Subject: Two-pole DC circuit breaker for battery and solar cabinets

Hello,

We build battery and solar cabinets. We need a two-pole moulded case circuit breaker that protects and isolates one DC circuit, with plus through one pole and minus through the other. The system is unearthed. The battery charges and discharges, so current flows either way. We expect to take 50,000 a year, as a middle-priced product.

The ratings are 1000 V DC, 160 A at 40 °C, 20 kA breaking capacity and 8 kV impulse, to IEC 60947-2, category A. It should hold at 1.05 times its rating, trip at 1.3 times within the standard's time, and trip at once somewhere between 5 and 10 times. Both poles together may lose 20 W at full current.

It stands upright on an earthed metal panel, on two M4 screws on its centre line, 141 mm apart. Cables arrive at both ends, supply at the top, on M8 lugs for 70 mm² with palms up to 22 mm wide. The lugs are 35 mm apart and tightened to 12 Nm. We can give it 85 mm of width, 200 mm of length and 135 mm of depth, with the handle in any position. It should weigh under 2 kg.

The handle goes up for on and down for off, and rests between them after a trip. It should need less than 60 N. Slow hands must not make slow contacts, and holding the handle on must not prevent a trip. If the contacts have welded, a 120 N pull at the handle's end must not bring it to off. We also want a button for test trips.

Operators stand in front, so hot gas must leave elsewhere, and the face around the handle must be finger-safe (IP20). Our fitters cover the cable ends. Later we want to add a remote trip device from the front, with its wires leaving on the left.

Regards

The designer's answer:

**What 1000 V DC and 85 mm of width ask for**

Direct current has no zero crossing, so the breaker must build an arc voltage above the supply. The system is unearthed, so a fault between plus and minus passes through both poles and their arc voltages add. The other governing loads are 160 A continuously, 20 kA for an instant, 12 Nm on each lug bolt and 120 N on the handle with welded contacts.

**Putting out the arc**

1. *Split the arc with steel plates.* Permanent magnets would blow it out well, but only for one direction of current, and this battery works in both. Each short arc between plates is worth an estimated 25 to 30 V. Twenty-three plates a pole make 24 gaps between the runners, so two poles give 2 × 24 × 25 = 1200 V at least.

2. *Use both poles equally.* Forty gaps in one pole would reach 1000 V, but at 2.5 mm pitch they stand 100 mm high. With 20 mm below them and 11 mm above, that is 131 mm before any handle, against 135 allowed.

3. *Fold the line conductor back under the contact.* Its upper run and the moving arm carry opposite currents. Their field drives the arc into the plates and helps throw the arm open, whichever way the current flows. The open contacts stand nearly 26 mm apart at the heel.

4. *Vent at the top end.* Five slots in each vent plate give about 260 mm² a pole and lead the gas out over the supply terminals, away from the operator. Each top bay also has a 17 × 17.7 mm mouth in front, for the bolt and its key. Left open, its 300 mm² would face the operator and outdo the slots, so a cap closes it once the lug is tight. The cap's 3 mm foot lies under the ledges beside the mouth, which take the blast, and one screw keeps it from sliding out.

**Fitting the works into a 35 mm pitch**

5. *Pole rooms.* The lug pitch leaves rooms 31.4 mm wide with a 3.6 mm wall between them. With 4.8 mm outer walls, the case is 76 mm wide.

6. *One mechanism, astride the right pole.* Between the poles, its 26 mm frame would leave 4.5 mm to each pole's centre line, while half an arm's block on the crossbar takes 8 mm. Over the right pole, the frame straddles that block. An insulating bakelite crossbar carries the motion to the left pole. The mechanism counts as live, so the toggle has a wide skirt with ribs behind the window.

**Contacts that don't follow the hand**

7. *Over-centre springs.* A handle geared straight to the contacts would close them as slowly as the hand moves. Here the toggle carries the upper ends of two tension springs across the line of a folded link pair, and the knee snaps straight. At ON each spring of about 18 N/mm is stretched 6.1 mm: 2 × 18 × 6.1 = 220 N.

8. *Contact pressure.* The crossbar goes on after the tips touch. Pin play leaves 2.5 degrees of this, or 2.3 mm at 52 mm radius. The contact spring then pushes with about 81 N at 13.5 mm, which gives 81 × 13.5 / 52 = 21 N at the tip.

9. *Trip-free.* The upper links hang on a latched cradle. Once released, it swings 18 degrees, and a lobe on the links strikes a pin in the lever and folds the knee, even with the toggle held. Pushing the toggle 2.65 degrees past OFF latches the cradle again.

10. *Welded contacts.* The lever's legs end in hooks that meet the closed drive pin and stop the toggle 10.5 degrees short of OFF. A 120 N pull at 58 mm gives 120 × 58 / 19 = 366 N on two hooks. Each 1.5 mm leg then sees about 300 MPa, so the lever is S355 steel.

**Sensing the current**

11. *Heat and magnetism.* Electronics would need a DC sensor, a supply and an actuator, which is hard to justify at a middle price. Instead, the brass load conductor narrows to two 5.5 × 3 mm necks. About 33 mm of neck has 0.12 mΩ and gives 3 W at 160 A, which warms a bimetal. A steel yoke around the same conductor pulls in an armature on a short circuit. Both turn one trip bar across the two poles, as does the red button with its 2.5 mm stroke.

12. *Copper elsewhere.* The 21 × 3 mm strip carries 160 / 63 = 2.5 A/mm², and 3.6 across its fixing holes. The arms and braids run at 3.2. A 6 mm line conductor would save about 0.4 W a pole but add 70 g, so 3 mm stays.

**Standing on an earthed panel**

13. *Mounting.* The M4 screws sit in wells with their seats 52 mm above the panel, between the terminal bays. The bays are 22.6 mm wide at the pads, for 22 mm palms.

14. *Live screws at the back.* The frame screws' heads end 6.2 mm from the panel, short of the 8 mm of air that 8 kV needs. A glued aramid plate covers them.

15. *Remote trip.* A pocket under the face cover has a knock-out over the trip bar's paddle and a wire slit at the left.

**Making 50,000 a year**

- Base, middle cover and toggle: moulded BMC. Crossbar: moulded bakelite. Thermosets don't melt near the arc. They need draft, mostly 0.5 to 1 degree, and have no snap fits.
- Face cover, side blank, bay caps and button: injection-moulded flame-retardant polycarbonate. Trip bar and port plugs: glass-filled PBT. The face cover and plugs are cored to keep their walls even.
- Conductors and arms: stamped and silver plated. The conductors' inside bend radius equals their 3 mm thickness.
- Frame, lever, links, latch, cradle, yokes, armatures, runners and arc plates: stamped steel, zinc or nickel plated. The cradle is case-hardened.
- Contact tips: pressed and sintered silver-tin oxide, brazed on.
- Pins and studs: cold headed, with grooves or knurls rolled on where needed.
- Bimetals: stamped and tapped. Springs: coiled from spring steel wire. Spacers: sawn from brass.
- Cheeks, shields, end and vent plates: die-cut vulcanised fibre. Rear plate: die-cut aramid paper.
- Bought: braid, screws, nuts, washers, rivets and the two arm pins.

**Assembly**

1. Braze tips and runners. Rivet yoke and bimetal to each load conductor, pin the armature, weld the braids and stake the arc chutes.
2. Screw the toggle to the lever, then hook the slack main springs to links and lever on the bench. Set the lever's forks on the frame's studs, draw the cradle down to its pin in a fixture, and add the latch.
3. Join arms, contact springs and mechanism to the crossbar.
4. Place terminal nuts, line conductors and chutes in the base. Lower the works and trip bar in a jig, screw them from behind and glue on the rear plate.
5. Add end and vent plates and the middle cover. Calibrate through the two ports and plug them.
6. Add side blank, button, face cover and terminal bolts.
7. Pack the two bay caps, their screws and the instructions with the breaker. Once the lugs are tight, the fitters slide the caps in from the top end and screw them down.

**Check against the brief**

- Width and length: met, 76 × 180 mm against 85 × 200 mm.
- Depth: met, 122 mm as the toggle passes upright, against 135 mm.
- Mass: met, 1.77 kg against 2 kg.
- Mounting, lug pitch and palm width: met, with 141 mm, 35 mm and 22.6 mm bays for 22 mm palms.
- 12 Nm on the lugs: to be tested on the nut pockets.
- 160 A at 40 °C, 1000 V, 20 kA, 8 kV and isolation to IEC 60947-2: to be tested.
- Loss: to be tested, estimated at 16 W.
- Tripping: to be tested. The estimates are 1.2 times the rating for overload and about 8 times for a sudden current.
- Handle up, down and between: provided, with the tripped position 18 degrees above OFF; to be tested.
- Handle force: to be tested, estimated at 38 N to close.
- Contact speed free of the hand, and trip with the handle held: provided, to be tested.
- Welded contacts: 300 MPa against 355 MPa yield in the lever's legs; the whole handle is to be tested.
- Test button: met, as its stroke drops the trip bar's catch about 2 mm and the catch overlaps the latch by 1.4 mm.
- Remote trip: pocket, knock-out and slit provided. The device isn't in the model yet, so its fit and its force on the paddle are to be worked out.
- Gas outlet at the top: provided, with caps in the two top bays' front openings; to be tested, as the bottom bays still open to the front beyond their end plates. The caps' hold against the blast and the higher pressure in the case are to be tested too.
- IP20 at the face: to be tested.
- Price: not costed.

Weak spots:

- One pole alone makes only 600 V or so, so this breaker doesn't suit an earthed system. An unnoticed earth fault turns the buyer's system into one, and a second can then leave a single pole to break 1000 V, so the cabinet needs an insulation monitor that reports the first fault, at some extra cost to the buyer, and the instructions packed with each breaker demand one. Whether the buyer will fit it is still to be asked, and until then this stays open.
- A fitter can forget the top bays' caps, so the instructions demand these too before the breaker is switched on. That doesn't rule it out: a check of the caps at commissioning has yet to be agreed with the buyer.
- The loop's field is weak at small currents, so these need their own breaking tests.
- The arc runner's steel leg leads roughly a seventh of the current past the loop.
- Latch friction could shift the instant trip from 6.4 to 10 times, right to the brief's limit. The armatures need a weaker torsion spring to trip earlier, and the spread must be worked out again before release.
- Contact force is modest, and the toggle is light for such a breaker, because the springs' hooks bear no more.
- A worn breaker is replaced whole.

design.py (build123d, millimetres) builds the pieces and their assembly, and ends with product, the parts list, where each made piece names the folder of its shop programs. Its other words: bodies: what moves as one, the first standing still; joins: how the copies of a body hold; joints: a tree, each at 0 in the pose drawn; stops: copies that meet at the end of a range; loops: pins that close a linkage; followers: pushed along until they touch; springs: their two ends; order: each copy with the way it comes from, and how far; show: about six seconds of the product at work; stands: false if it is held, hung or bolted down; mounted: what a wall, door or bench holds; slings: cloth or cord fast to two bodies; yearly: how many are made in a year; spec: the ratings, loads, sizes and flows of such a product. Part 1 of 2:

FILE: design.py
from math import acos, atan2, degrees, radians, tan

from build123d import *

# x runs across the poles, u up the panel from the load end, h out from the panel.
# Case pieces are drawn in (x, u, h), the works in (u, h, x). The breaker stands OFF and latched.
FRONT = Location(Plane.XZ)
SIDE = Location(Plane((0, 0, 0), x_dir=(0, 0, 1), z_dir=(1, 0, 0)))
DRAFT, PLAY = 0.5, 0.2

# Case
WIDTH, LENGTH, SEAM, TOP = 76, 180, 70, 92
FLOOR, CEILING, BACK_T = 4, 89, 0.8
POLE = 17.5
POLES = (-POLE, POLE)
ROOM_W, ROOM_END, BAY_W, BAY_END = 31.4, 33, 23.3, 22.6  # the bays are 22.6 wide at the pads
MOUTH_W, MOUTH_END, MOUTH_H = 17, 17.7, 78
GROOVE = [(-1.7, -1), (1.7, -1), (2.4, 4.2), (-2.4, 4.2)]  # dovetail for pole barriers
GROOVES_X = (-38.3, 0, 38.3)
EDGE_SCREWS = [(x, u) for x in (-34, 34) for u in (27, LENGTH - 27)]
CASE_SCREWS = EDGE_SCREWS + [(0, 11), (0, LENGTH - 11)]
CASE_SEAT, NOTCH_W, POCKET_W = 81.5, 7.6, 8.6
MOUNTS = [(0, 19.5), (0, LENGTH - 19.5)]  # for two ISO 7045 M4 panel screws, ISO 273 clearance
MOUNT_SEAT, MOUNT_WELL = 52, 8.4
LIP_H, CHUTE_LIP_H = 4, 9.5
LIPS = [(-35, -33.2, 51, 146, LIP_H), (33.2, 35, 51, 146, LIP_H),
        (-30.85, -29.15, 26, ROOM_END, LIP_H), (29.15, 30.85, 26, ROOM_END, LIP_H),  # between the live armatures and the edge screws
        (-1.8, -0.1, 51, 66, LIP_H), (-1.8, -0.1, 82, 93, LIP_H), (-1.8, -0.1, 92.5, 154, CHUTE_LIP_H)]
GATE_U, GATE_W, GATE_H, GATE_T = 24.5, 26, 26, 2  # end plates and their grooves
VENT_U, VENT_W, VENT_H = 147.6, 28.6, 7.5  # vent plates and their rebates
PORT_D, PLUG_U, PLUG_L = 10, 18.5, 6.5  # calibration ports
CAP_T, CAP_FIX = 3, 21.7  # caps in the top bays' mouths; their screws from the top end
WIREWAY, WIREWAY_H, SLIT, SLIT_H = (60.5, 86.5), 80, (64.5, 82.5), 77.5

# Face
FACE, FACE_H, BAND, BAND_H, BEZEL, BEZEL_H = (32, 127), 98.5, (45, 111.5), 100, (54, 101.3), 101
FACE_WALL, FACE_SEAT = 2.2, 96
FACE_SCREWS = [(x, u) for u in (39.7, 115.5) for x in (-31.4, 0, 31.4)]
GRIP_X, GRIP_W, WINDOW_W, WINDOW_L, BEZEL_W = 16.5, 14, 14.4, 34, 25.6
SKIRT_R, SKIRT_W, GRIP_R = 33, 30.2, 58
SKIRT_END, SHED_H, SHED_W, SHEDS_X = 19.3, 1.5, 1.6, (11.1, 14.3)
BUTTON, BUTTON_L, BUTTON_W = (-25.8, 51.7), 8.8, 6.1
FLANGE_H, FLANGE_T, WELL_H = 94.5, 2, 83.5

# Terminals and current path, for 70 mm2 M8 cable lugs with palms up to 22 wide (DIN 46234, or narrow-palm tube lugs)
PAD_H, PAD_W, COPPER, HEATER_W, NECK_W = 31, 21, 3, 16, 5.5
BOLT_U, FIX_U, FIX_X, FIX_SEAT = 9.5, 17.5, 7.3, 18.8
BOLTS = [(x, u) for u in (BOLT_U, LENGTH - BOLT_U) for x in POLES]
PAD_SCREWS = [(x + s, u) for u in (FIX_U, LENGTH - FIX_U) for x in POLES for s in (-FIX_X, FIX_X)]
HEATER_U, ANVIL_H, TIP_T, TIP_L = 28, 19, 2.5, 10
ARM_L, ARM_T, TAIL = 52, 5, 13.5
BRAID_W, BRAID_T, BRAID_END = 7.2, 6, 56  # 25 mm2 of copper at 58 % fill
PLATES, PLATE_T, PLATE_PITCH, STAGGER, CHUTE_W, CHEEK_T, CHEEK_H = 23, 1, 2.5, 0.25, 24, 2, 86
PLATE_AT = [(136 - STAGGER * i, 24 + PLATE_PITCH * i) for i in range(PLATES)]
TAB_W, BARRIER_U, BARRIER_T, ARM_SLOT = 10, 109, 2, 8
HORN_TOE, HORN_AT, HORN_W, SHIELD_AT, SHIELD_T = (128.4, 61), (137.5, 81.75), 5, (127, 19.85), 1.5

# Mechanism
STEEL, THIN, THICK, HEAD_T, EYE = 1.5, 1.2, 2, 0.6, 4.2
FRAME_W, LEVER_W, YOKE_W, LATCH_W, ARMATURE_W = 26, 29.2, 21, 22.2, 17.2
PIVOT, SHAFT, CRADLE, HANGER = Vector(75.5, 64), Vector(74, 30), Vector(90.6, 58), Vector(77.3, 76.8)
LATCH, BAR, FLAP = Vector(45.3, 49), Vector(41, SEAM), Vector(41.6, 33)
OFF, ON, BLOCKED, TRIPPED, RESET, DIP = 16.5, -18.5, 6, 18, 2.65, 2.3  # degrees
OPEN, WIPE, BLOWN, THROW, SHORT, PULL = 31.5, 4, 9, 18, 6.5, 7  # degrees
CRANK, UPPER_L, LINK_TAIL, LOWER_EYE, JOURNAL, BAR_D = Vector(12.8, 13.5), 20, Vector(27.8, -1.6), 4.6, 12, 5
ANCHOR_PIN, RESET_PIN = Vector(3, 24.5), Vector(13, 13)
BRIDGE, BRIDGE_W, SPRING_X, HOOK_D, MAIN_WIRE = 30.9, 13, 6.9, 3.2, 1.7
WEB, REST, NOSE_H, CATCH = 5.2, Vector(3.7, -7), 60, 1.4  # web and rest pin from the pivot of latch or armature
FOOT_H, FOOT_U, FOOT_SEAT = 13, (82.5, 101.5), 8.6
FOOT_SCREWS = [(x, u) for u in (87.3, 96.7) for x in (-5, 5)]
RIVET_H, RIVET_X, ADJUST_H, ADJUST_U, COLLAR = 17.5, 3.6, 81, 27, 1.1
BLADE_L, FINGER_L = 17, 52  # from the axes of trip bar and armature
POST, PADDLE_T, RETURN_L = (-30.3, 51), 2.4, FLANGE_H - WELL_H
CONTACT_SEAT, CONTACT_L, PIN_HOLE = -16, 13, 4.15
STUD, SINK, SPACER, SPRING_PIN_L, DRIVE_L, GROOVE_W = (7, 5, 3.5, 1.7), (5, 3.6), (6, 4.2, 10.3), 20.6, 29.4, 1.9
LINK_PIN, LINK_SINK = (4.2, 3), (4.5, 3.1)  # shoulder and tails; countersink and hole


def turned(point, angle, about=Vector()):
    return about + (Vector(point) - about).rotate(Axis.Z, angle)


def heading(way):
    return degrees(atan2(way.Y, way.X))


# ON, the springs hold the links just short of straight, so that the contacts' push helps to fold them.
# OFF, they are folded with the crossbar on its stop. The play of the pins takes up 1.5 degrees of the wipe.
DRIVE, DRIVE_ON = SHAFT + turned(CRANK, OPEN), SHAFT + turned(CRANK, -WIPE)
UPPER_ON = heading(DRIVE_ON - HANGER) - SHORT
KNEE_ON = HANGER + turned((UPPER_L, 0), UPPER_ON)
LOWER_L, SPAN = (KNEE_ON - DRIVE_ON).length, (DRIVE - HANGER).length
UPPER_OFF = heading(DRIVE - HANGER) - degrees(acos((UPPER_L**2 + SPAN**2 - LOWER_L**2) / (2 * UPPER_L * SPAN)))
KNEE, SPRING_END, ANCHOR = HANGER + turned((UPPER_L, 0), UPPER_OFF), HANGER + turned(LINK_TAIL, UPPER_OFF), PIVOT + turned(ANCHOR_PIN, OFF)
HOOK = (ANCHOR - SPRING_END).normalized() * (HOOK_D / 2 + MAIN_WIRE)
HUB = -turned(CRADLE - DRIVE_ON, -heading(KNEE_ON - DRIVE_ON)).Y - LOWER_EYE
STOP = CRADLE + turned((HUB + 2, 9), -THROW)
FRAME_TOP = (PIVOT + turned(RESET_PIN, ON)).Y - HOOK_D / 2
LATCH_PINS = (LATCH, LATCH + REST - Vector(0.1, 0))
YOKE_PINS = (FLAP, FLAP + Vector(-REST.X, REST.Y))
PAD_MID, LEG_MID, ANVIL_MID = PAD_H - COPPER / 2, FLOOR + COPPER / 2, ANVIL_H - COPPER / 2
BIMETAL_U, RIVET_GRIP, LINKS_W = HEATER_U + COPPER / 2, STEEL + COPPER + THIN, THICK + PLAY + 2 * THIN

# Coil springs: wire, outside, active coils, free length, fitted length
MAIN_SPRING = (MAIN_WIRE, 8.5, 14.5, 38, (ANCHOR - SPRING_END + HOOK * 2).length)  # lengths over the hooks; the pair pulls 220 N at ON
CONTACT_SPRING = (1.4, 7.5, 4, 14.3, CONTACT_L)
RETURN_SPRING = (0.4, 5.2, 8, 15, RETURN_L)
# Torsion spring: one leg bears on the web, the other lies behind the rest pin; wound open, it is too long to slide into the latch's window
COIL_WIRE, COIL_R, COIL_PITCH, COIL_LEG, COIL_IN, COIL_OUT = 0.8, 2.2, 2.1, 9, -4, -17.5
COIL_WRAP = 6 * 360 + COIL_OUT - COIL_IN
COIL_L = COIL_PITCH * COIL_WRAP / 360


def channel(plane, width, web, tip, t, r):
    side = (width - t) / 2
    return plane, [(-side, tip), (-side, web), (side, web), (side, tip)], t, r


# Bent strip: plane of the section, its middle line, thickness, inside radius
LINE_FOLD = (Plane.XY, [(LENGTH - 0.5, PAD_MID), (LENGTH - HEATER_U, PAD_MID), (LENGTH - HEATER_U, LEG_MID),
                        (112.5, LEG_MID), (112.5, ANVIL_MID), (142.5, ANVIL_MID)], COPPER, 3)
LOAD_FOLD = (Plane.XY, [(0.5, PAD_MID), (HEATER_U, PAD_MID), (HEATER_U, LEG_MID), (BRAID_END, LEG_MID)], COPPER, 3)
RUNNER_FOLD = (Plane.XY, [(131.5, ANVIL_H + STEEL / 2), (145.3, ANVIL_H + STEEL / 2), (145.3, FLOOR + COPPER)], STEEL, 1.5)
HORN_FOLD = (Plane.XY, [HORN_TOE, (HORN_TOE[0], HORN_AT[1]), (HORN_AT[0] + 6.5, HORN_AT[1])], STEEL, 1.5)
FRAME_FOLD = channel(Plane.ZY, FRAME_W, FOOT_H + STEEL / 2, FRAME_TOP + 1, STEEL, 1.5)
LEVER_FOLD = channel(Plane.ZY, LEVER_W, BRIDGE - STEEL / 2, -28, STEEL, 1.2)
LATCH_FOLD = channel(Plane.ZX, LATCH_W, WEB + THIN / 2, -5, THIN, 1.2)
ARMATURE_FOLD = channel(Plane.ZX, ARMATURE_W, -WEB - STEEL / 2, 5, STEEL, 1)
YOKE_FOLD = channel(Plane.ZX, YOKE_W, HEATER_U - (COPPER + STEEL) / 2, 46, STEEL, 1)


# Sketches and features
def outline(*corners):
    """A polygon of (x, y) or, for a rounded corner, (x, y, radius)."""
    with BuildSketch() as s:
        Polygon(*[c[:2] for c in corners], align=None)
        for x, y, r in (c for c in corners if len(c) == 3):
            fillet(s.vertices().sort_by_distance((x, y, 0))[0], r)
    return s.sketch


def pane(w, l, *places, r=0):
    with BuildSketch() as s:
        with Locations(*places or [(0, 0)]):
            RectangleRounded(w, l, r) if r else Rectangle(w, l)
    return s.sketch


def rect(x0, x1, y0, y1, r=0):
    return pane(x1 - x0, y1 - y0, ((x0 + x1) / 2, (y0 + y1) / 2), r=r)


def disc(d, *places):
    with BuildSketch() as s:
        with Locations(*places or [(0, 0)]):
            Circle(d / 2)
    return s.sketch


def oval(l, w, *places, angle=0):
    with BuildSketch() as s:
        with Locations(*places or [(0, 0)]):
            SlotOverall(l, w, rotation=angle)
    return s.sketch


def hexagon(flats, *places):
    with BuildSketch() as s:
        with Locations(*places or [(0, 0)]):
            RegularPolygon(flats / 2, 6, major_radius=False)
    return s.sketch


def pad(sketch, start, end, taper=0, plane=Plane.XY, mode=Mode.ADD):
    """Extrudes a sketch between two levels; a positive taper narrows it on the way."""
    way, level = plane.z_dir * (end - start), plane.offset(start)
    prisms = extrude(level * sketch, way.length, dir=way.normalized(), mode=Mode.PRIVATE).solids()
    if taper:
        prisms = [s.draft(s.faces().filter_by(plane, reverse=True), Plane(level.origin, z_dir=way), taper) for s in prisms]
    add(prisms, mode=mode)


def cut(sketch, start=-99, end=99, taper=0, plane=Plane.XY):
    pad(sketch, start, end, taper, plane, Mode.SUBTRACT)


def trim(sketch, plane=Plane.XY):
    pad(sketch, -99, 99, 0, plane, Mode.INTERSECT)


def fold(section, start, end):
    plane, points, t, r = section
    with BuildSketch() as s:
        with BuildLine():
            FilletPolyline(*points, radius=r + t / 2)
        trace(line_width=t)
    pad(s.sketch, start, end, plane=plane)


def slab(sketch, start, end):
    """A profile whose two flat sides have draft away from the parting at Y = 0."""
    with BuildPart() as p:
        pad(sketch, start - 1, end + 1)
        trim(outline((start, 0), (start + 0.6, -60), (end - 0.6, -60), (end, 0), (end - 0.6, 60), (start + 0.6, 60)), Plane.ZY)
    return p.part


def at_ends(u, xs=POLES):
    return [(x, v) for v in (u, LENGTH - u) for x in xs]


def at_poles(u, sides=(0,)):
    return [(x + s, u) for x in POLES for s in sides]


def barrier_grooves(end):
    for x in GROOVES_X:
        cut(outline(*[(x + a, b) for a, b in GROOVE]), SEAM, end, -DRAFT)
        cut(outline(*[(x - a, LENGTH - b) for a, b in GROOVE]), SEAM, end, -DRAFT)


def seat(centre, d, reach):
    cut(disc(d + 2 * PLAY, centre), -reach, reach, plane=Plane.YZ)


def lanes(width, end, r=0):
    """A strip along each pole that stops short of both ends of the case."""
    return pane(width, LENGTH - 2 * end, *[(x, LENGTH / 2) for x in POLES], r=r)


# Case
def make_base():
    with BuildPart() as p:
        pad(pane(WIDTH, LENGTH, (0, LENGTH / 2)), SEAM, 0, DRAFT)
        barrier_grooves(0)
        # pole rooms, terminal bays and nut pockets
        cut(lanes(ROOM_W, ROOM_END, 0.8), SEAM, FLOOR, DRAFT)
        cut(lanes(BAY_W, BAY_END), SEAM, FLOOR, DRAFT)
        cut(lanes(BAY_W, -1), SEAM, PAD_H - COPPER, DRAFT)
        cut(pane(GATE_W, GATE_T + 1, *at_poles(GATE_U)), SEAM, GATE_H, DRAFT)
        cut(pane(VENT_W, GATE_T + 3.3, *at_poles(VENT_U - 1)), SEAM, VENT_H, DRAFT)
        cut(hexagon(13.4, *BOLTS), PAD_H - COPPER, PAD_H - COPPER - 7, DRAFT)
        # arc barrier with a slot for each arm, chute guides, frame foot, crossbar saddles, spring post and joint lips
        pad(pane(68, BARRIER_T, (0, BARRIER_U)), SEAM, FLOOR, -DRAFT)
        cut(pane(ARM_SLOT, 3 * BARRIER_T, *at_poles(BARRIER_U)), ANVIL_H + 3, SEAM, -DRAFT)
        pad(pane(1.8, 24, *at_poles(129, (-15.2, 15.2))), ANVIL_H + 2, FLOOR, -DRAFT)
        pad(rect(POLE - 11.5, POLE + 11.5, FOOT_U[0] - 1, FOOT_U[1] + 1.5, 2), FOOT_H, FLOOR, -1)
        for x0, x1 in ((-34, -28), (31, 34)):
            pad(rect(x0, x1, SHAFT.X - 9, SHAFT.X + 9), SHAFT.Y, FLOOR, -DRAFT)
        post_h = SEAM - PADDLE_T / 2 - RETURN_L
        pad(rect(-35, POST[0] + 2.1, POST[1] - 3, POST[1] + 3, 1), post_h, FLOOR, -DRAFT)
        pad(disc(4, POST), post_h, post_h + 4.5, 2)
        for *lip, high in LIPS:
            pad(rect(*lip), SEAM, SEAM + high, 1)
        cut(pane(8, JOURNAL + 1.2, (0, SHAFT.X)), SEAM, SHAFT.Y, DRAFT)
        seat(SHAFT, JOURNAL - PLAY, 32.9)
        seat(BAR, BAR_D, 35.7)
        # screw holes
        cut(disc(3, *CASE_SCREWS), SEAM, SEAM - 12, DRAFT)
        cut(disc(MOUNT_WELL, *MOUNTS), MOUNT_SEAT, SEAM, -DRAFT)
        cut(disc(4.5, *MOUNTS), MOUNT_SEAT, 0, -DRAFT)
        # back: recess for the rear plate, pockets under the terminals
        cut(back_outline(PLAY), 0, BACK_T)
        cut(pane(21.4, 17, *at_ends(12.3), r=1.5), FIX_SEAT, 0, -DRAFT)
        cut(disc(9, *BOLTS), FIX_SEAT, PAD_H)
        cut(disc(3.5, *PAD_SCREWS), FIX_SEAT, PAD_H - COPPER, DRAFT)
        feet = [(POLE + x, u) for x, u in FOOT_SCREWS]
        cut(disc(6.3, *feet), 0, FOOT_SEAT, 1)
        cut(disc(3.5, *feet), FOOT_SEAT, FOOT_H, DRAFT)
    return p.part


def back_outline(grow):
    return pane(70 + 2 * grow, LENGTH - 4.6 + 2 * grow, (0, LENGTH / 2), r=8) - pane(9 - 2 * grow, 49 - 2 * grow, *at_ends(0, [0]), r=3)


def make_rear_plate():
    with BuildPart() as p:
        pad(back_outline(0), 0, BACK_T)
    return p.part


def ports():
    return disc(PORT_D, *[(ADJUST_H, x) for x in POLES])


def make_middle_cover():
    with BuildPart() as p:
        pad(pane(WIDTH, LENGTH, (0, LENGTH / 2)), SEAM, TOP, DRAFT)
        fillet(p.edges().group_by(Axis.Z)[-1], 0.5)
        barrier_grooves(TOP)
        cut(lanes(ROOM_W, ROOM_END, 0.8), SEAM, CEILING, DRAFT)
        cut(lanes(BAY_W, GATE_U + GATE_T / 2, 1), SEAM, CEILING, DRAFT)
        cut(pane(MOUTH_W, 2 * MOUTH_END, *at_ends(0), r=1.5), MOUTH_H, TOP, -DRAFT)
        cut(pane(BAY_W, 2 * MOUTH_END + 1, *at_ends(0), r=1), SEAM, MOUTH_H, DRAFT)
        # screw bosses, the chutes' walls, hold-downs and guides, crossbar cap, trip bar stop
        pad(disc(7, *FACE_SCREWS), CEILING, 80, 1)
        pad(pane(68, BARRIER_T, (0, BARRIER_U)) + pane(68, GATE_T + 1, (0, VENT_U + 0.6)), SEAM, CEILING, -DRAFT)
        pad(pane(68, 2.4, (0, 124), (0, 138)), CEILING, CHEEK_H + 0.1, DRAFT)
        pad(pane(3, 8, *at_poles(131, (-15.3, 15.3))), CEILING, CHEEK_H - 2.5, 8)
        pad(pane(3.6, JOURNAL + 0.9, (0, SHAFT.X)), SEAM, SHAFT.Y + 4, DRAFT)
        pad(rect(-34, -29.5, POST[1] - 1.5, POST[1] + 1.5), CEILING, SEAM + PADDLE_T / 2, DRAFT)
        seat(SHAFT, JOURNAL, 3)
        seat(BAR, BAR_D, 35.7)
        for x0, x1, u0, u1, high in LIPS:
            cut(rect(x0 - PLAY, x1 + PLAY, u0 - PLAY, u1 + PLAY), SEAM, SEAM + high + PLAY, 1)
        cut(pane(ROOM_W - 0.4, 49.4, (POLE, PIVOT.X), r=1), CEILING, TOP, -1)  # for the lever and the toggle's skirt
        pad(rect(33.3, 35, *BEZEL), TOP, TOP + LIP_H, 1)  # bars the way from the lever to the face cover's joint
        # calibration ports, accessory pocket with a knock-out over the trip bar, and button well
        cut(ports(), MOUTH_END - 1, ADJUST_U, 1, Plane.ZX)
        pad(rect(-34, -1, WIREWAY[0] - 4, WIREWAY[1] + 4), CEILING, SLIT_H - 2.5, 1)
        pad(rect(-34, BUTTON[0] + 5, BUTTON[1] - 4.8, WIREWAY[0], 1), CEILING, WELL_H - 2, 1)
        cut(rect(-33.3, -4, WIREWAY[0] - 1, WIREWAY[1] + 1, 0.8), TOP, SLIT_H, DRAFT)
        cut(disc(4, (BUTTON[0], WIREWAY[0] + 1.5)), SLIT_H, SLIT_H - 1.8, 5)
        cut(rect(-36.6, -34.8, WIREWAY[0] - 1.7, WIREWAY[1] + 1.7), TOP, WIREWAY_H, DRAFT)
        cut(rect(-40, -30, *WIREWAY), TOP, WIREWAY_H, DRAFT)
        cut(rect(-40, -30, *SLIT), WIREWAY_H, SLIT_H, 1)
        cut(disc(6.3, BUTTON), TOP, WELL_H, DRAFT)
        cut(disc(4.3, BUTTON), WELL_H, WELL_H - 2, 1)
        # screw notches, oblong pockets and holes
        cut(oval(NOTCH_W + 8, NOTCH_W, *[(x + (4 if x > 0 else -4), u) for x, u in EDGE_SCREWS]), CASE_SEAT, TOP, -DRAFT)
        cut(oval(POCKET_W + 8.3, POCKET_W, *at_ends(15.3, [0]), angle=90), CASE_SEAT, TOP, -DRAFT)
        cut(disc(MOUNT_WELL, *MOUNTS), CASE_SEAT, SEAM, -DRAFT)
        cut(disc(4, *CASE_SCREWS), CASE_SEAT, SEAM, DRAFT)
        cut(disc(2.5, *FACE_SCREWS), TOP, TOP - 10, DRAFT)
        cut(disc(2.5, *at_poles(LENGTH - CAP_FIX)), TOP, TOP - 11, DRAFT)
    return p.part


def make_face_cover():
    window, mark_x = (GRIP_X, PIVOT.X), 26.5
    with BuildPart() as p:
        pad(rect(-37.8, 37.8, *FACE, 1.5), TOP, FACE_H, 1)
        fillet(p.edges().group_by(Axis.Z)[-1], 0.6)
        pad(rect(-37.85, 37.85, *BAND), TOP, BAND_H, 1)
        fillet(p.edges().group_by(Axis.Z)[-1], 0.5)
        pad(rect(GRIP_X - BEZEL_W / 2, GRIP_X + BEZEL_W / 2, *BEZEL, 3.5), BAND_H, BEZEL_H, 10)
        cut(rect(-35.6, 35.6, FACE[0] + FACE_WALL, FACE[1] - FACE_WALL, 1), TOP, FACE_H - FACE_WALL, 1)
        cut(rect(-35.4, 35.4, BAND[0] + 1.5, BAND[1] - 1.5, 1), TOP, BAND_H - FACE_WALL, 1)
        # screw bosses, button guide and the window's collar, which follows the skirt
        pad(disc(9, *FACE_SCREWS), FACE_H - 1, TOP, 1)
        pad(oval(BUTTON_L + 3.4, BUTTON_W + 3.4, BUTTON), BAND_H - 1, FLANGE_H + FLANGE_T, 1)
        pad(pane(WINDOW_W + 3.6, WINDOW_L + 3.6, window, r=1), BAND_H - 1, TOP + PLAY, 1)
        cut(disc(2 * SKIRT_R + 0.8, PIVOT), GRIP_X - 11, GRIP_X + 11, plane=Plane.YZ)
        for side in (-1, 1):
            cut(disc(2 * (SKIRT_R + SHED_H) + 0.7, PIVOT), POLE + side * (SHEDS_X[0] - 1.2), POLE + side * (SHEDS_X[1] + 1), plane=Plane.YZ)
        cut(pane(WINDOW_W, WINDOW_L, window), BEZEL_H, TOP, DRAFT)  # lets the toggle go a little past OFF, to reset
        cut(oval(BUTTON_L + 0.5, BUTTON_W + 0.5, BUTTON), BAND_H, TOP, DRAFT)
        cut(disc(6.1, *FACE_SCREWS), FACE_H, FACE_SEAT, 1)
        cut(disc(3.3, *FACE_SCREWS), FACE_SEAT, TOP, DRAFT)
        cut(rect(-28.8, -13.9, 101.9, 108.3, 0.6), BAND_H, BAND_H - 0.6)
        # the marks that the toggle is read by: on, tripped, off
        for mark in (pane(0.7, 4.4, (mark_x, 86.6)), disc(3.4, (mark_x, 64)) - disc(2, (mark_x, 64)),
                     outline((mark_x, 76), (mark_x + 1.9, 79.6), (mark_x - 1.9, 79.6))
                     - outline((mark_x, 77.3), (mark_x + 0.9, 79), (mark_x - 0.9, 79))):
            cut(mark, BEZEL_H, BEZEL_H - 0.3)
    return p.part


def make_side_blank():
    with BuildPart() as p:
        pad(rect(WIREWAY[0] + PLAY, WIREWAY[1] - PLAY, WIREWAY_H, TOP), -37.8, -36.4, plane=Plane.YZ)
        pad(rect(WIREWAY[0] - 1.4, WIREWAY[1] + 1.4, WIREWAY_H, TOP), -36.4, -35, plane=Plane.YZ)
    return p.part


def make_port_plug():  # sealed in once the breaker is calibrated
    with BuildPart() as p:
        pad(disc(PORT_D - PLAY), 0, PLUG_L, 1)
        cut(disc(PORT_D - 4), PLUG_L, 2, 1)
    return p.part


def gate(width, level):
    """A plate that follows the draft of its groove, from that level up to the seam."""
    head = width / 2 - 0.15
    foot = head - (SEAM - level) * tan(radians(DRAFT))
    return outline((-foot, level), (foot, level), (head, SEAM), (-head, SEAM))


def make_bay_cap():  # u from the top end; the foot slides in under the ledges beside the mouth, which hold it against the blast
    back, foot, side = PLAY - MOUTH_END, MOUTH_H - PLAY, BAY_W / 2 - 0.3
    with BuildPart() as p:
        pad(outline((back, foot - 1), (back + CAP_T, foot - 1), (back + CAP_T - 0.16, TOP + CAP_T), (-CAP_FIX - 4, TOP + CAP_T),
                    (-CAP_FIX - 4, TOP), (back - 0.16, TOP)), -7, 7, plane=Plane.YZ)
        trim(outline((-7, foot - 1), (7, foot - 1), (6.8, TOP + CAP_T), (-6.8, TOP + CAP_T)), Plane.XZ)
        pad(rect(-side, side, back - 0.4, -0.5, 1), foot - CAP_T, foot, DRAFT)
        cut(disc(3.3, (0, -CAP_FIX)), TOP + CAP_T, TOP, DRAFT)
    return p.part


def make_end_plate():  # straddles the heater's neck
    with BuildPart() as p:
        pad(gate(GATE_W, GATE_H) - pane(NECK_W + 0.8, 2 * (PAD_H + PLAY), r=0.5), -GATE_T / 2, GATE_T / 2)
    return p.part


def make_vent_plate():  # the chute's back panel; its blind lower half screens the line conductor
    with BuildPart() as p:
        pad(gate(VENT_W, VENT_H), -GATE_T / 2, GATE_T / 2)
        cut(oval(17, 3.2, *[(0, PAD_H + 7.5 + 6.5 * i) for i in range(5)]))
    return p.part


def make_toggle():
    middle = POLE - GRIP_X
    sides = (middle - SKIRT_W / 2, middle + SKIRT_W / 2)  # the skirt covers the whole lever, which may be live
    with BuildPart() as p:
        pad(disc(2 * SKIRT_R) & rect(-40, 40, SKIRT_END, 40), *sides)  # laps the window by 3 at either end of the swing
        for x in (middle + side * shed for side in (-1, 1) for shed in SHEDS_X):  # ribs make the creepage to the window 15
            pad(disc(2 * (SKIRT_R + SHED_H)) & outline((-22, 22), (22, 22), (21.5, 40), (-21.5, 40)), x - SHED_W / 2, x + SHED_W / 2)
        cut(disc(2 * SKIRT_R - 4))
        trim(outline((sides[0], 0), (sides[1], 0), (sides[1] - 0.4, 40), (sides[0] + 0.4, 40)), Plane.ZY)
        # saddle for the lever's bridge
        pad(pane(LEVER_W - 6, BRIDGE_W + 4.4, (middle, 0)), BRIDGE + 0.5, BRIDGE - STEEL, 1, Plane.ZX)
        cut(rect(-BRIDGE_W / 2 - 0.15, BRIDGE_W / 2 + 0.15, 0, BRIDGE))
        # the grip's root flares out over the edges of the bridge
        grip = outline((-6.6, 31.8), (6.6, 31.8), (4.15, 35.4, 4), (3.1, GRIP_R, 2.6), (-3.1, GRIP_R, 2.6), (-4.15, 35.4, 4))
        add(slab(grip, -GRIP_W / 2, GRIP_W / 2))
        for side in (-1, 1):
            cut(pane(2.8, 3.8, (0, 46.6), (0, 53), r=0.5), side * 7, side * 1.5, 1)
            cut(disc(1.8, (0, 38)), side * 7, side * 4, 1)
        cut(disc(2.5), BRIDGE, BRIDGE + 9.5, DRAFT, Plane.ZX)
    return p.part


def make_trip_button():
    with BuildPart() as p:
        pad(oval(BUTTON_L + 2.2, BUTTON_W + 2.2), FLANGE_H, FLANGE_H + FLANGE_T)
        pad(oval(BUTTON_L, BUTTON_W), FLANGE_H + FLANGE_T, BAND_H - 0.3, 1)
        fillet(p.edges().group_by(Axis.Z)[-1], 0.5)
        pad(disc(3.8), FLANGE_H, SEAM + PADDLE_T / 2 + PLAY, DRAFT)
        fillet(p.edges().group_by(Axis.Z)[0], 1.2)
    return p.part


# Current path
def pad_holes(bolt_u, fix_u):
    cut(disc(8.4, (0, bolt_u)), PAD_H - COPPER, PAD_H, plane=Plane.ZX)
    cut(disc(3, (-FIX_X, fix_u), (FIX_X, fix_u)), PAD_H - COPPER, PAD_H, plane=Plane.ZX)


def rivet_holes():
    cut(disc(2.6, (RIVET_H, -RIVET_X), (RIVET_H, RIVET_X)), plane=Plane.YZ)


def make_line_conductor():  # folded back, so that the current's field drives the arc into the chute
    with BuildPart() as p:
        fold(LINE_FOLD, -PAD_W / 2, PAD_W / 2)
        pad_holes(LENGTH - BOLT_U, LENGTH - FIX_U)
    return p.part


def make_load_conductor():  # brass, as it is the heater: a neck on either side of the bimetal's seat warms it and keeps its heat in
    half = [(PAD_W / 2, 0), (PAD_W / 2, 21.5), (NECK_W / 2, 23), (NECK_W / 2, BRAID_END - 10), (PAD_W / 2 - 0.7, BRAID_END - 7), (PAD_W / 2 - 0.7, 60)]
    with BuildPart() as p:
        fold(LOAD_FOLD, -PAD_W / 2, PAD_W / 2)
        trim(outline(*half, *[(-x, u) for x, u in reversed(half)]), Plane.ZX)
        pad(pane(11, HEATER_W, (RIVET_H, 0), r=1.5), HEATER_U - COPPER / 2, BIMETAL_U, plane=Plane.YZ)
        pad_holes(BOLT_U, FIX_U)
        rivet_holes()
    return p.part


def make_moving_arm(stock=0):  # stock: left on the tip's seat, which is finished flat for the braze
    with BuildPart() as p:
        pad(outline((-22.5, -3, 1.5), (-8.5, -3, 2.5), (-4, -7, 4), (4, -7, 4), (7, -5, 2.5), (ARM_L - 9, -5, 2.5), (ARM_L - 6, -6 - stock, 2.5),
                    (ARM_L + 5.5, -6 - stock), (ARM_L + 7.5, -1, 2.5), (ARM_L + 3, 5, 4), (7, 5, 2.5), (4, 7, 4), (-19, 7, 2.5)), -ARM_T / 2, ARM_T / 2)
        cut(disc(4.1))
    return p.part


def make_fixed_tip():
    with BuildPart() as p:
        pad(pane(8, TIP_L, r=0.8), 0, TIP_T, plane=Plane.ZX)
    return p.part


def make_moving_tip():
    with BuildPart() as p:
        pad(pane(ARM_T, TIP_L, r=0.8), 0, TIP_T, plane=Plane.ZX)
    return p.part


def make_braid():
    low, high = FLOOR + COPPER + BRAID_T / 2, 24.5
    with BuildPart() as p:
        fold((Plane.XY, [(BRAID_END, low), (42.3, low), (42.3, high), (63, high)], BRAID_T, 4.2), -BRAID_W / 2, BRAID_W / 2)
        cut(outline((48.6, 14), (52, 10.6), (60, 10.6), (60, 14)))  # compacted end
    return p.part


def make_crossbar():
    block = outline((17.8, 0), (17.6, 18.3, 4.6), (8.3, 18.3, 4.6), (6.5, 9.5, 4), (-7.9, 7.5, 5), (-8.1, -10), (-19.2, -10),
                    (-19.1, -18.5, 3), (-6, -18.5, 3), (17.7, -8, 3))
    near, far = (turned((x, CONTACT_SEAT + CONTACT_L), BLOWN) + Vector(0, 10) for x in (-18.5, -21.9))
    slot = ARM_T / 2 + 0.1
    with BuildPart() as p:
        add(slab(disc(JOURNAL), -32.5, 32.5))
        for side in (-1, 1):
            x = side * POLE
            collar = disc(20) if side < 0 else disc(20) & rect(-10, 10, -10, 0)  # the lever's hook passes over the right one
            add(slab(collar, side * 3.45 - 0.95, side * 3.45 + 0.95))  # collars locate it and lengthen the creepage
            add(slab(block, x - 8, x + 8))
            cut(rect(x - slot, x + slot, -21, 9), -7.6, 20, -DRAFT, Plane.ZX)
            cut(rect(x - slot - 0.1, x + slot + 0.1, 6, 20), -5, 20, -DRAFT, Plane.ZX)  # the sill that the arm rests on
            cut(disc(8, (x, -TAIL)), -10, CONTACT_SEAT, DRAFT, Plane.ZX)
            lug = outline((-17.7, 0), (near.X, near.Y), (far.X, far.Y), (-21.3, 0), (-19, -5), (-17.7, -5))
            add(Pos(0, -10) * slab(lug, x - 2.2, x + 2.2))  # stops the arm's tail when a fault blows it open
            cut(disc(PIN_HOLE), side * 10, side * 33)  # the case walls keep the arm pins in
        cut(disc(PIN_HOLE, CRANK), 0, 33)
    return p.part


# Arc chutes: 24 gaps a pole between the runners, at 25 to 30 V each, give 1200 to 1440 V over both poles
def make_arc_runner():  # its leg props the fixed contact against the closing blow
    with BuildPart() as p:
        fold(RUNNER_FOLD, -7, 7)
    return p.part


def tabs(staked):
    """The tabs that pass through both cheeks, as blanked or as staked."""
    reach = CHUTE_W / 2 + CHEEK_T
    if staked:
        return pane(2 * reach, TAB_W) + pane(0.7, TAB_W + 1.4, (-reach - 0.35, 0), (reach + 0.35, 0))
    return pane(2 * reach + 1.6, TAB_W, r=0.6)


def make_upper_runner(staked=True):  # takes the arc from the open arm's nose to the top of the stack
    level = Plane((*HORN_AT, 0), x_dir=(0, 0, 1), z_dir=(0, 1, 0))
    with BuildPart() as p:
        fold(HORN_FOLD, -HORN_W / 2, HORN_W / 2)
        pad(pane(CHUTE_W, 13, r=0.8) + tabs(staked), -STEEL / 2, STEEL / 2, plane=level)
    return p.part


def make_arc_plate(staked=True):  # the notch clears the arm by 2 a side
    with BuildPart() as p:
        pad(rect(-CHUTE_W / 2, CHUTE_W / 2, -18, 8.5, 1) + tabs(staked), -PLATE_T / 2, PLATE_T / 2)
        cut(outline((-6.6, -19), (6.6, -19), (4.6, -0.5, 2), (0, 3.5, 1), (-4.6, -0.5, 2)))
        fillet(p.edges().filter_by(Axis.Z).sort_by_distance((0, -18, 0))[:2], 1)
    return p.part


def make_loop_shield():  # covers the line conductor's loop up to the tip and the runner
    with BuildPart() as p:
        pad(pane(CHUTE_W - PLAY, 32.4, r=1) + pane(CHUTE_W + 2 * CHEEK_T - PLAY, TAB_W, r=0.6), -SHIELD_T / 2, SHIELD_T / 2)
        cut(rect(-4.6, 4.6, -6.6, 20, 0.6) + rect(-7.6, 7.6, 3.9, 20, 0.6))
    return p.part


def make_chute_cheek():
    front, back = BARRIER_U + BARRIER_T / 2 + 0.7, LENGTH - ROOM_END - 0.7
    with BuildPart() as p:
        pad(outline((front, FLOOR, 1), (back, FLOOR, 1), (back, CHEEK_H, 1), (120, CHEEK_H, 1), (120, 79.4, 1), (front, 79.4, 1)), -CHEEK_T / 2, CHEEK_T / 2)
        cut(pane(TAB_W + 0.3, PLATE_T + 0.15, *PLATE_AT))
        cut(pane(TAB_W + 0.3, STEEL + 0.15, HORN_AT) + pane(TAB_W + 0.3, SHIELD_T + 0.15, SHIELD_AT))
    return p.part


# Mechanism
def make_frame():
    back, front = FOOT_U
    with BuildPart() as p:
        fold(FRAME_FOLD, -105, -40)
        trim(outline((back, 9), (front, 9), (front, 54, 5), (104, 60, 5), (104, FRAME_TOP, 4), (70, FRAME_TOP, 4), (60, 54, 3), (41, 54, 4),
                     (41, 45, 3), (46, 38, 3), (64, 38, 3), (70.5, 35), (77, 24.5), (back, 20.5, 3)))
        with BuildSketch():  # the end of this slot stops the opening crossbar
            with BuildLine(mode=Mode.PRIVATE) as path:
                CenterArc(SHAFT, CRANK.length, heading(CRANK) - WIPE - 2, OPEN + WIPE + 2 - degrees(0.5 / CRANK.length))
            SlotArc(path.edge(), 5)
        extrude(amount=FRAME_W, both=True, mode=Mode.SUBTRACT)
        cut(disc(JOURNAL + 1, SHAFT))
        cut(disc(4.1, CRADLE, STOP))
        cut(disc(SINK[1], PIVOT))
        for side in (-1, 1):  # the studs are riveted flush, for the springs to pass
            cut(disc(SINK[0], PIVOT), side * (FRAME_W / 2 - STEEL), side * FRAME_W / 2, 45)
        cut(disc(3.1, *LATCH_PINS))
        cut(disc(4.2, *FOOT_SCREWS), plane=Plane.ZX)  # for M3 clinch nuts
    return p.part


def make_lever():
    # The springs seat the forks on the studs. Each leg ends in a hook that passes under the open drive pin but meets the closed one:
    # it pries the contacts apart and, if they are welded, holds the toggle at BLOCKED, well short of OFF.
    side, fork = BRIDGE_W / 2, STUD[1] + 0.15
    shut = turned(SHAFT + CRANK - PIVOT, -BLOCKED)
    tip, root = (shut + turned((along, -2), -32) for along in (4.1, -8.8))
    with BuildPart() as p:
        fold(LEVER_FOLD, -25, 15)
        trim(outline((-side, 32), (-side, 26, 5), (-13.5, -12, 15), (-12, -25, 7), (0, -27.7, 18), (tip.X, tip.Y, 0.8), (root.X, root.Y, 3),
                     (-6, root.Y, 2.8), (-6, -12, 3), (-2, -5.2), (6.5, -5.2, 2), (18.2, 13.2, 4.2), (side, 27.6), (side, 32)))
        cut(oval(fork + 8, fork, (0, -4), angle=90))
        cut(disc(4.1, ANCHOR_PIN) + disc(HOOK_D + 0.1, RESET_PIN))
        cut(disc(3.2, (GRIP_X - POLE, 0)), plane=Plane.ZX)
    return p.part


def make_cradle():
    # the lever's reset pin slides up the ramp while it goes from TRIPPED to OFF
    high = PIVOT + turned(RESET_PIN, OFF)
    low = turned(PIVOT + turned(RESET_PIN, OFF - TRIPPED), THROW, CRADLE)
    way = (high - low).normalized()
    foot, horn = low - way * 2.5 + turned(way, 90) * HOOK_D / 2, high + way * 1.9 + turned(way, 90) * HOOK_D / 2
    # the nose is square, to load the trip bar lightly; it bears beside the latch's pivot, and so turns the freed latch aside
    root, nose = (Vector(LATCH.X + WEB + THIN + x, NOSE_H) for x in (1.8, -1.4))
    back, front = CRADLE.X - HUB + 0.3, CRADLE.X + HUB
    with BuildPart() as p:
        pad(outline((back, CRADLE.Y), (front, CRADLE.Y), (front, 69.6, 1.5), (86.3, 69.6, 3), (foot.X, foot.Y, 1.5), (horn.X, horn.Y, 1),
                    (80.8, horn.Y, 1), (78.8, 81.1, 1), (72, 81.1, 6), (60, 75, 8), (root.X, 66, 4), (root.X, root.Y, 0.6), (nose.X, nose.Y, 0.4),
                    (50.2, 53.5, 30), (52, 46.5, 1), (57, 46.5, 2), (60, 66.5, 5), (68, 66.2, 8), (85.2, 62.8, 4))
            + disc(2 * HUB, CRADLE), -THICK / 2, THICK / 2)
        cut(disc(4.15, CRADLE) + disc(LINK_PIN[0] + 0.1, HANGER))
    return p.part


def make_upper_link(side=1):
    # The springs hook on its tail, beyond the knee. On a trip its lobe strikes the lever's reset pin, which folds the knee
    # and keeps the contacts open even with the toggle held ON.
    end = LINK_TAIL.X + EYE
    with BuildPart() as p:
        pad(outline((-EYE, -EYE, 4), (UPPER_L, -EYE - 0.2, 10), (end, LINK_TAIL.Y - 4.8, 4), (end, LINK_TAIL.Y + 3.4, 4), (UPPER_L, 4.8, 8), (11.2, 13.2, 2),
                    (3.2, 9.65, 2), (1.8, EYE, 1), (-EYE, EYE, 4)), -THIN / 2, THIN / 2)
        cut(disc(LINK_SINK[1], (0, 0), (UPPER_L, 0)) + disc(3.94, LINK_TAIL))
        cut(disc(LINK_SINK[0], (0, 0), (UPPER_L, 0)), side * THIN / 2, -side * THIN / 2, 45)
    return p.part


def make_left_upper_link():
    return make_upper_link(-1)


def make_lower_link():  # at ON its straight side lies on the cradle's hub, and the spring pin in its waist
    r, end = LOWER_EYE, LOWER_L + LOWER_EYE
    with BuildPart() as p:
        pad(outline((-r, -r, 4.5), (end, -r, 4.5), (end, r, 4.5), (LOWER_L - 3.2, r, 3), (LOWER_L - 5.6, 0.7, 2), (5.6, 0.7, 2), (3.2, r, 3), (-r, r, 4.5)),
            -THICK / 2, THICK / 2)
        cut(disc(3.94) + disc(LINK_PIN[0] + 0.1, (LOWER_L, 0)))
    return p.part


def make_latch():  # the cradle's nose hooks in the lower window; the trip bar's catch drops into the upper one
    side, nose, catch = LATCH_W / 2 - 2 * THIN, NOSE_H - LATCH.Y, BAR.Y + 0.5 - CATCH - LATCH.Y
    with BuildPart() as p:
        fold(LATCH_FOLD, -4, 4)
        trim(rect(-4, 12, -4, 4, 3.5))
        pad(rect(-9.5, catch + 3.6, 0.7 - side, side - 0.7, 1.5), WEB, WEB + THIN, plane=Plane.YZ)
        pad(pane(4.5, LATCH_W - 1, (8.5, 0), r=1), WEB, WEB + THIN, plane=Plane.YZ)  # wings keep the spring's leg on the web
        cut(rect(-5.2, nose, -1.8, 1.8, 0.5), plane=Plane.YZ)
        cut(rect(catch - 5.6, catch, -4.4, 4.4, 0.6), plane=Plane.YZ)
        cut(disc(3.2))
    return p.part


def staked_pin(d, grip):
    with BuildPart() as p:
        pad(disc(d), -grip / 2, grip / 2)
        pad(disc(1.5 * d), -grip / 2, -grip / 2 - HEAD_T)
        pad(disc(1.4 * d), grip / 2, grip / 2 + HEAD_T)
    return p.part


def make_frame_pin():
    return staked_pin(4, FRAME_W)


def make_latch_pin():
    return staked_pin(3, FRAME_W)


def make_lever_pin():
    return staked_pin(HOOK_D, LEVER_W)


def make_yoke_pin():
    return staked_pin(3, YOKE_W)


def make_link_pin():  # its shoulder keeps the links apart; both tails are riveted flush, for the springs to pass
    shoulder, tail = LINK_PIN
    with BuildPart() as p:
        pad(disc(shoulder), THIN - LINKS_W / 2, LINKS_W / 2 - THIN)
        pad(disc(tail), -LINKS_W / 2, LINKS_W / 2)
        for side in (-1, 1):
            pad(disc(LINK_SINK[0]), side * LINKS_W / 2, side * (LINKS_W / 2 - 1), 45)
    return p.part


def make_lever_stud():
    head, shoulder, tail, length = STUD
    with BuildPart() as p:
        pad(disc(head), -length - HEAD_T, -length)
        pad(disc(shoulder), -length, 0)
        pad(disc(tail), 0, STEEL)
        pad(disc(SINK[0]), STEEL, STEEL / 3, 45)
    return p.part


def hook_grooves():
    for x in (-SPRING_X, SPRING_X):
        cut(disc(5) - disc(HOOK_D), x - GROOVE_W / 2, x + GROOVE_W / 2)


def make_spring_pin():  # knurled into the upper links
    with BuildPart() as p:
        pad(disc(4), -SPRING_PIN_L / 2, SPRING_PIN_L / 2)
        hook_grooves()
    return p.part


def make_anchor_pin():
    with BuildPart() as p:
        add(staked_pin(4, LEVER_W))
        hook_grooves()
    return p.part


def make_drive_pin():  # knurled into the lower link, so that it can't walk
    with BuildPart() as p:
        pad(disc(4), -DRIVE_L / 2, DRIVE_L / 2)
    return p.part


def tube(outside, bore, length):
    with BuildPart() as p:
        pad(disc(outside) - disc(bore), 0, length)
    return p.part


def make_spacer():
    return tube(*SPACER)


# Releases
def make_trip_bar():
    r = BAR_D / 2
    with BuildPart() as p:
        pad(disc(BAR_D), -35.3, 35.3)
        for x in POLES:  # blades for the bimetals and armatures
            add(slab(outline((0.1 - r, 0), (0.3, 0), (0, BLADE_L, 0.8), (0.25 - r, BLADE_L, 0.8)), x - 9.2, x + 9.2))
        pad(rect(0, LATCH.X + WEB - BAR.X - 0.1, -1.7, 0.5), POLE - 3, POLE + 3)  # catch
        pad(rect(0, 22.5, -PADDLE_T / 2, PADDLE_T / 2), -32.6, -22.5)  # paddle for the button and for a shunt trip
        pad(disc(4, (POST[0], POST[1] - BAR.X)), -PADDLE_T / 2, -4, 8, Plane.ZX)
    return p.part


def make_bimetal():
    with BuildPart() as p:
        pad(outline((11, -7.5, 1), (25, -7.5), (ADJUST_H + 5, -4.5, 2), (ADJUST_H + 5, 4.5, 2), (25, 7.5), (11, 7.5, 1)), BIMETAL_U, BIMETAL_U + THIN, plane=Plane.YZ)
        pad(disc(3 + THIN, (ADJUST_H, 0)), BIMETAL_U, BIMETAL_U + THIN + COLLAR, plane=Plane.YZ)
        rivet_holes()
        cut(disc(3, (ADJUST_H, 0)), plane=Plane.YZ)
    return p.part


def make_yoke():  # it reaches down past the heater's bend, as its back carries the flux of both poles and ears
    low, high = (FLAP + turned((-WEB - STEEL, y), -PULL) for y in (-29, -9.6))  # pole faces, square to the closed armature
    with BuildPart() as p:
        fold(YOKE_FOLD, low.Y, 38)
        trim(outline((24, low.Y), (low.X, low.Y), (high.X, high.Y), (35.4, 22.8), (39.3, 22.8, 3), (45.6, 29.5, 3), (45.6, 37, 3.5), (36, 37, 3), (29, 24.5, 1), (24, 24.5)))
        cut(disc(3.1, *YOKE_PINS))
        rivet_holes()
    return p.part


def make_armature():  # trips at about 8 times the rated current
    side = ARMATURE_W / 2
    with BuildPart() as p:
        fold(ARMATURE_FOLD, -4, 11)
        trim(outline((-8, -4), (4, -4, 3.5), (4, 3, 3), (0, 11), (-8, 11)))
        for x in (-side, side - STEEL):  # fingers that reach the trip bar
            pad(outline((1 - WEB, 11), (0, 11), (-8.4, 35, 3), (-8.4, FINGER_L - 4, 2), (-5.7, FINGER_L, 1.2), (-7.8, FINGER_L + 2.5, 1),
                        (-10.8, FINGER_L + 2.5, 1.5), (-10.8, 31, 3), (1 - WEB, 14, 3)), x, x + STEEL)
        pad(rect(-13, -4, 3.2 - side, side - 3.2), -WEB - STEEL, -WEB, plane=Plane.YZ)
        pad(rect(-23.8, -10.8, -YOKE_W / 2, YOKE_W / 2, 1), -WEB - STEEL, -WEB, plane=Plane.YZ)
        cut(disc(3.2))
    return p.part


# Springs
def coil(wire, outside, coils, free, fitted):
    return tube(outside, outside - 2 * wire, fitted)


def make_main_spring():
    wire, outside, coils, free, length = MAIN_SPRING
    bore, eye = outside - 2 * wire, (free - (coils + 1) * wire) / 2
    with BuildPart() as p:
        pad(disc(outside) - disc(bore), eye, length - eye)
        for z in (outside / 2, length - outside / 2):  # hooks
            pad(disc(outside, (0, z)) - disc(bore, (0, z)), -wire / 2, wire / 2, plane=Plane.XZ)
    return p.part


def make_contact_spring():
    return coil(*CONTACT_SPRING)


def make_return_spring():
    return coil(*RETURN_SPRING)


def make_torsion_spring():
    with BuildPart() as p:
        with BuildLine() as path:
            turns = Helix(COIL_PITCH, COIL_L, COIL_R)
            Line(turns @ 0 - Vector(0, COIL_LEG), turns @ 0)
            Line(turns @ 1, turns @ 1 + turned((0, COIL_LEG), COIL_WRAP))
        with BuildSketch(Plane(path.wire() @ 0, z_dir=path.wire() % 0)):
            Circle(COIL_WIRE / 2)
        sweep(path=path.wire())
    return p.part


# Standard parts
def pan_screw(d, length, head, high):
    with BuildPart() as p:
        pad(disc(head), 0, high)
        fillet(p.edges().group_by(Axis.Z)[-1], high / 2)
        pad(disc(d), 0, -length)
        cut(pane(d, 0.8) + pane(0.8, d), high, high / 3)
    return p.part


def socket_screw(d, length, key, head=0):
    with BuildPart() as p:
        pad(disc(d), 0, -length)
        top = d if head else 0
        if head:
            pad(disc(head), 0, top)
            chamfer(p.edges().group_by(Axis.Z)[-1], 0.7)
        cut(hexagon(key), top, top - 0.55 * d)
    return p.part


def nut(d, flats, high):
    with BuildPart() as p:
        pad(hexagon(flats) - disc(d), 0, high)
    return p.part


def make_clinch_nut():
    with BuildPart() as p:
        pad(disc(6.3), 0, 1.5)
        pad(disc(4.2), 0, -0.9)
        cut(disc(3))
    return p.part


def make_spring_washer():
    with BuildPart() as p:
        pad(disc(14.8) - disc(8.2) - rect(0, 8, -0.4, 0.4), 0, 2)
    return p.part


def make_rivet():
    with BuildPart() as p:
        pad(disc(2.5), 0, -RIVET_GRIP)
        pad(disc(4.4), 0, 1.5, 40)
        pad(disc(4.4), -RIVET_GRIP, -RIVET_GRIP - 1.5, 40)
    return p.part


def works(x, at=Vector(), angle=0):
    """The place of a piece of the works."""
    return SIDE * Pos(at.X, at.Y, x) * Rot(0, 0, angle)

if __name__ == "__main__":
    line, load, arm, braid, runner = make_line_conductor(), make_load_conductor(), make_moving_arm(), make_braid(), make_arc_runner()
    fixed_tip, moving_tip, arc_plate, cheek = make_fixed_tip(), make_moving_tip(), make_arc_plate(), make_chute_cheek()
    bimetal, yoke, armature, torsion = make_bimetal(), make_yoke(), make_armature(), Rot(0, 0, COIL_IN) * make_torsion_spring()
    case_screw, face_screw, fixing_screw = pan_screw(3.5, 22, 6.6, 2.9), pan_screw(2.9, 13, 5.5, 2.4), pan_screw(3, 12, 5.6, 2.4)
    UP, DOWN, OVER = Rot(0, 90, 0), Rot(0, -90, 0), Rot(0, 180, 0)
    assembly = Compound(children=[
        FRONT * make_base(),  # Base-1
        FRONT * make_rear_plate(),  # Rear plate-1
        FRONT * make_middle_cover(),  # Middle cover-1
        FRONT * make_face_cover(),  # Face cover-1
        FRONT * make_side_blank(),  # Side blank-1
        *[Pos(x, 0, GATE_U) * Rot(180, 0, 0) * make_end_plate() for x in POLES],  # End plate
        *[Pos(x, 0, VENT_U) * Rot(180, 0, 0) * make_vent_plate() for x in POLES],  # Vent plate
        *[Pos(x, -ADJUST_H, PLUG_U) * make_port_plug() for x in POLES],  # Port plug
        *[FRONT * Pos(x, LENGTH) * make_bay_cap() for x in POLES],  # Bay cap
        works(GRIP_X, PIVOT, OFF) * make_toggle(),  # Toggle-1
        FRONT * Pos(*BUTTON) * make_trip_button(),  # Trip button-1
        *[works(x) * line for x in POLES],  # Line conductor
        *[works(x) * load for x in POLES],  # Load conductor
        *[works(x) * Pos(SHAFT.X + ARM_L, ANVIL_H) * fixed_tip for x in POLES],  # Fixed tip
        *[works(x, SHAFT, OPEN) * arm for x in POLES],  # Moving arm
        *[works(x, SHAFT, OPEN) * Pos(ARM_L, ANVIL_H + TIP_T - SHAFT.Y) * moving_tip for x in POLES],  # Moving tip
        *[works(x + s * (ARM_T + BRAID_W) / 2) * braid for x in POLES for s in (-1, 1)],  # Braid
        works(0, SHAFT, OPEN) * make_crossbar(),  # Crossbar-1
        *[works(x, SHAFT) * extrude(disc(4), 22) for x in (-32.2, 10.2)],  # Arm pin
        works(POLE, DRIVE) * make_drive_pin(),  # Drive pin-1
        *[works(x, SHAFT, OPEN) * Pos(-TAIL, CONTACT_SEAT) * Rot(-90, 0, 0) * make_contact_spring() for x in POLES],  # Contact spring
        *[works(x) * runner for x in POLES],  # Arc runner
        *[works(x) * make_upper_runner() for x in POLES],  # Upper runner
        *[FRONT * Pos(x, *SHIELD_AT) * make_loop_shield() for x in POLES],  # Loop shield
        *[FRONT * Pos(x, u, h) * arc_plate for x in POLES for u, h in PLATE_AT],  # Arc plate
        *[works(x + s * (CHUTE_W + CHEEK_T) / 2) * cheek for x in POLES for s in (-1, 1)],  # Chute cheek
        works(POLE) * make_frame(),  # Frame-1
        works(POLE, PIVOT, OFF) * make_lever(),  # Lever-1
        works(POLE) * make_cradle(),  # Cradle-1
        works(POLE + (LINKS_W - THIN) / 2, HANGER, UPPER_OFF) * make_upper_link(),  # Upper link-1
        works(POLE - (LINKS_W - THIN) / 2, HANGER, UPPER_OFF) * make_left_upper_link(),  # Left upper link-1
        works(POLE, DRIVE, heading(KNEE - DRIVE)) * make_lower_link(),  # Lower link-1
        works(POLE, LATCH) * make_latch(),  # Latch-1
        *[works(POLE, at) * make_frame_pin() for at in (CRADLE, STOP)],  # Frame pin
        *[works(POLE, at) * make_latch_pin() for at in LATCH_PINS],  # Latch pin
        works(POLE, PIVOT + turned(RESET_PIN, OFF)) * make_lever_pin(),  # Lever pin-1
        works(POLE, ANCHOR) * make_anchor_pin(),  # Anchor pin-1
        *[works(POLE, at) * make_link_pin() for at in (HANGER, KNEE)],  # Link pin
        works(POLE, SPRING_END) * make_spring_pin(),  # Spring pin-1
        *[works(POLE, PIVOT) * way * Pos(0, 0, -FRAME_W / 2) * make_lever_stud() for way in (Rot(), OVER)],  # Lever stud
        *[works(POLE, CRADLE) * way * Pos(0, 0, THICK / 2 + 0.1) * make_spacer() for way in (OVER, Rot())],  # Spacer
        *[works(POLE + s * SPRING_X, SPRING_END - HOOK, heading(HOOK) - 90) * Rot(-90, 0, 0) * make_main_spring() for s in (-1, 1)],  # Main spring
        works(0, BAR) * make_trip_bar(),  # Trip bar-1
        *[works(x) * bimetal for x in POLES],  # Bimetal
        *[works(x) * yoke for x in POLES],  # Yoke
        *[works(x, FLAP) * armature for x in POLES],  # Armature
        *[works(x, at) * make_yoke_pin() for x in POLES for at in YOKE_PINS],  # Yoke pin
        *[works(x + COIL_L / 2, FLAP) * OVER * torsion for x in POLES],  # Torsion spring
        works(POLE - COIL_L / 2, LATCH) * torsion,  # Torsion spring-3
        FRONT * Pos(*POST, SEAM - PADDLE_T / 2 - RETURN_L) * make_return_spring(),  # Return spring-1
        FRONT * Pos(*BUTTON, WELL_H) * make_return_spring(),  # Return spring-2
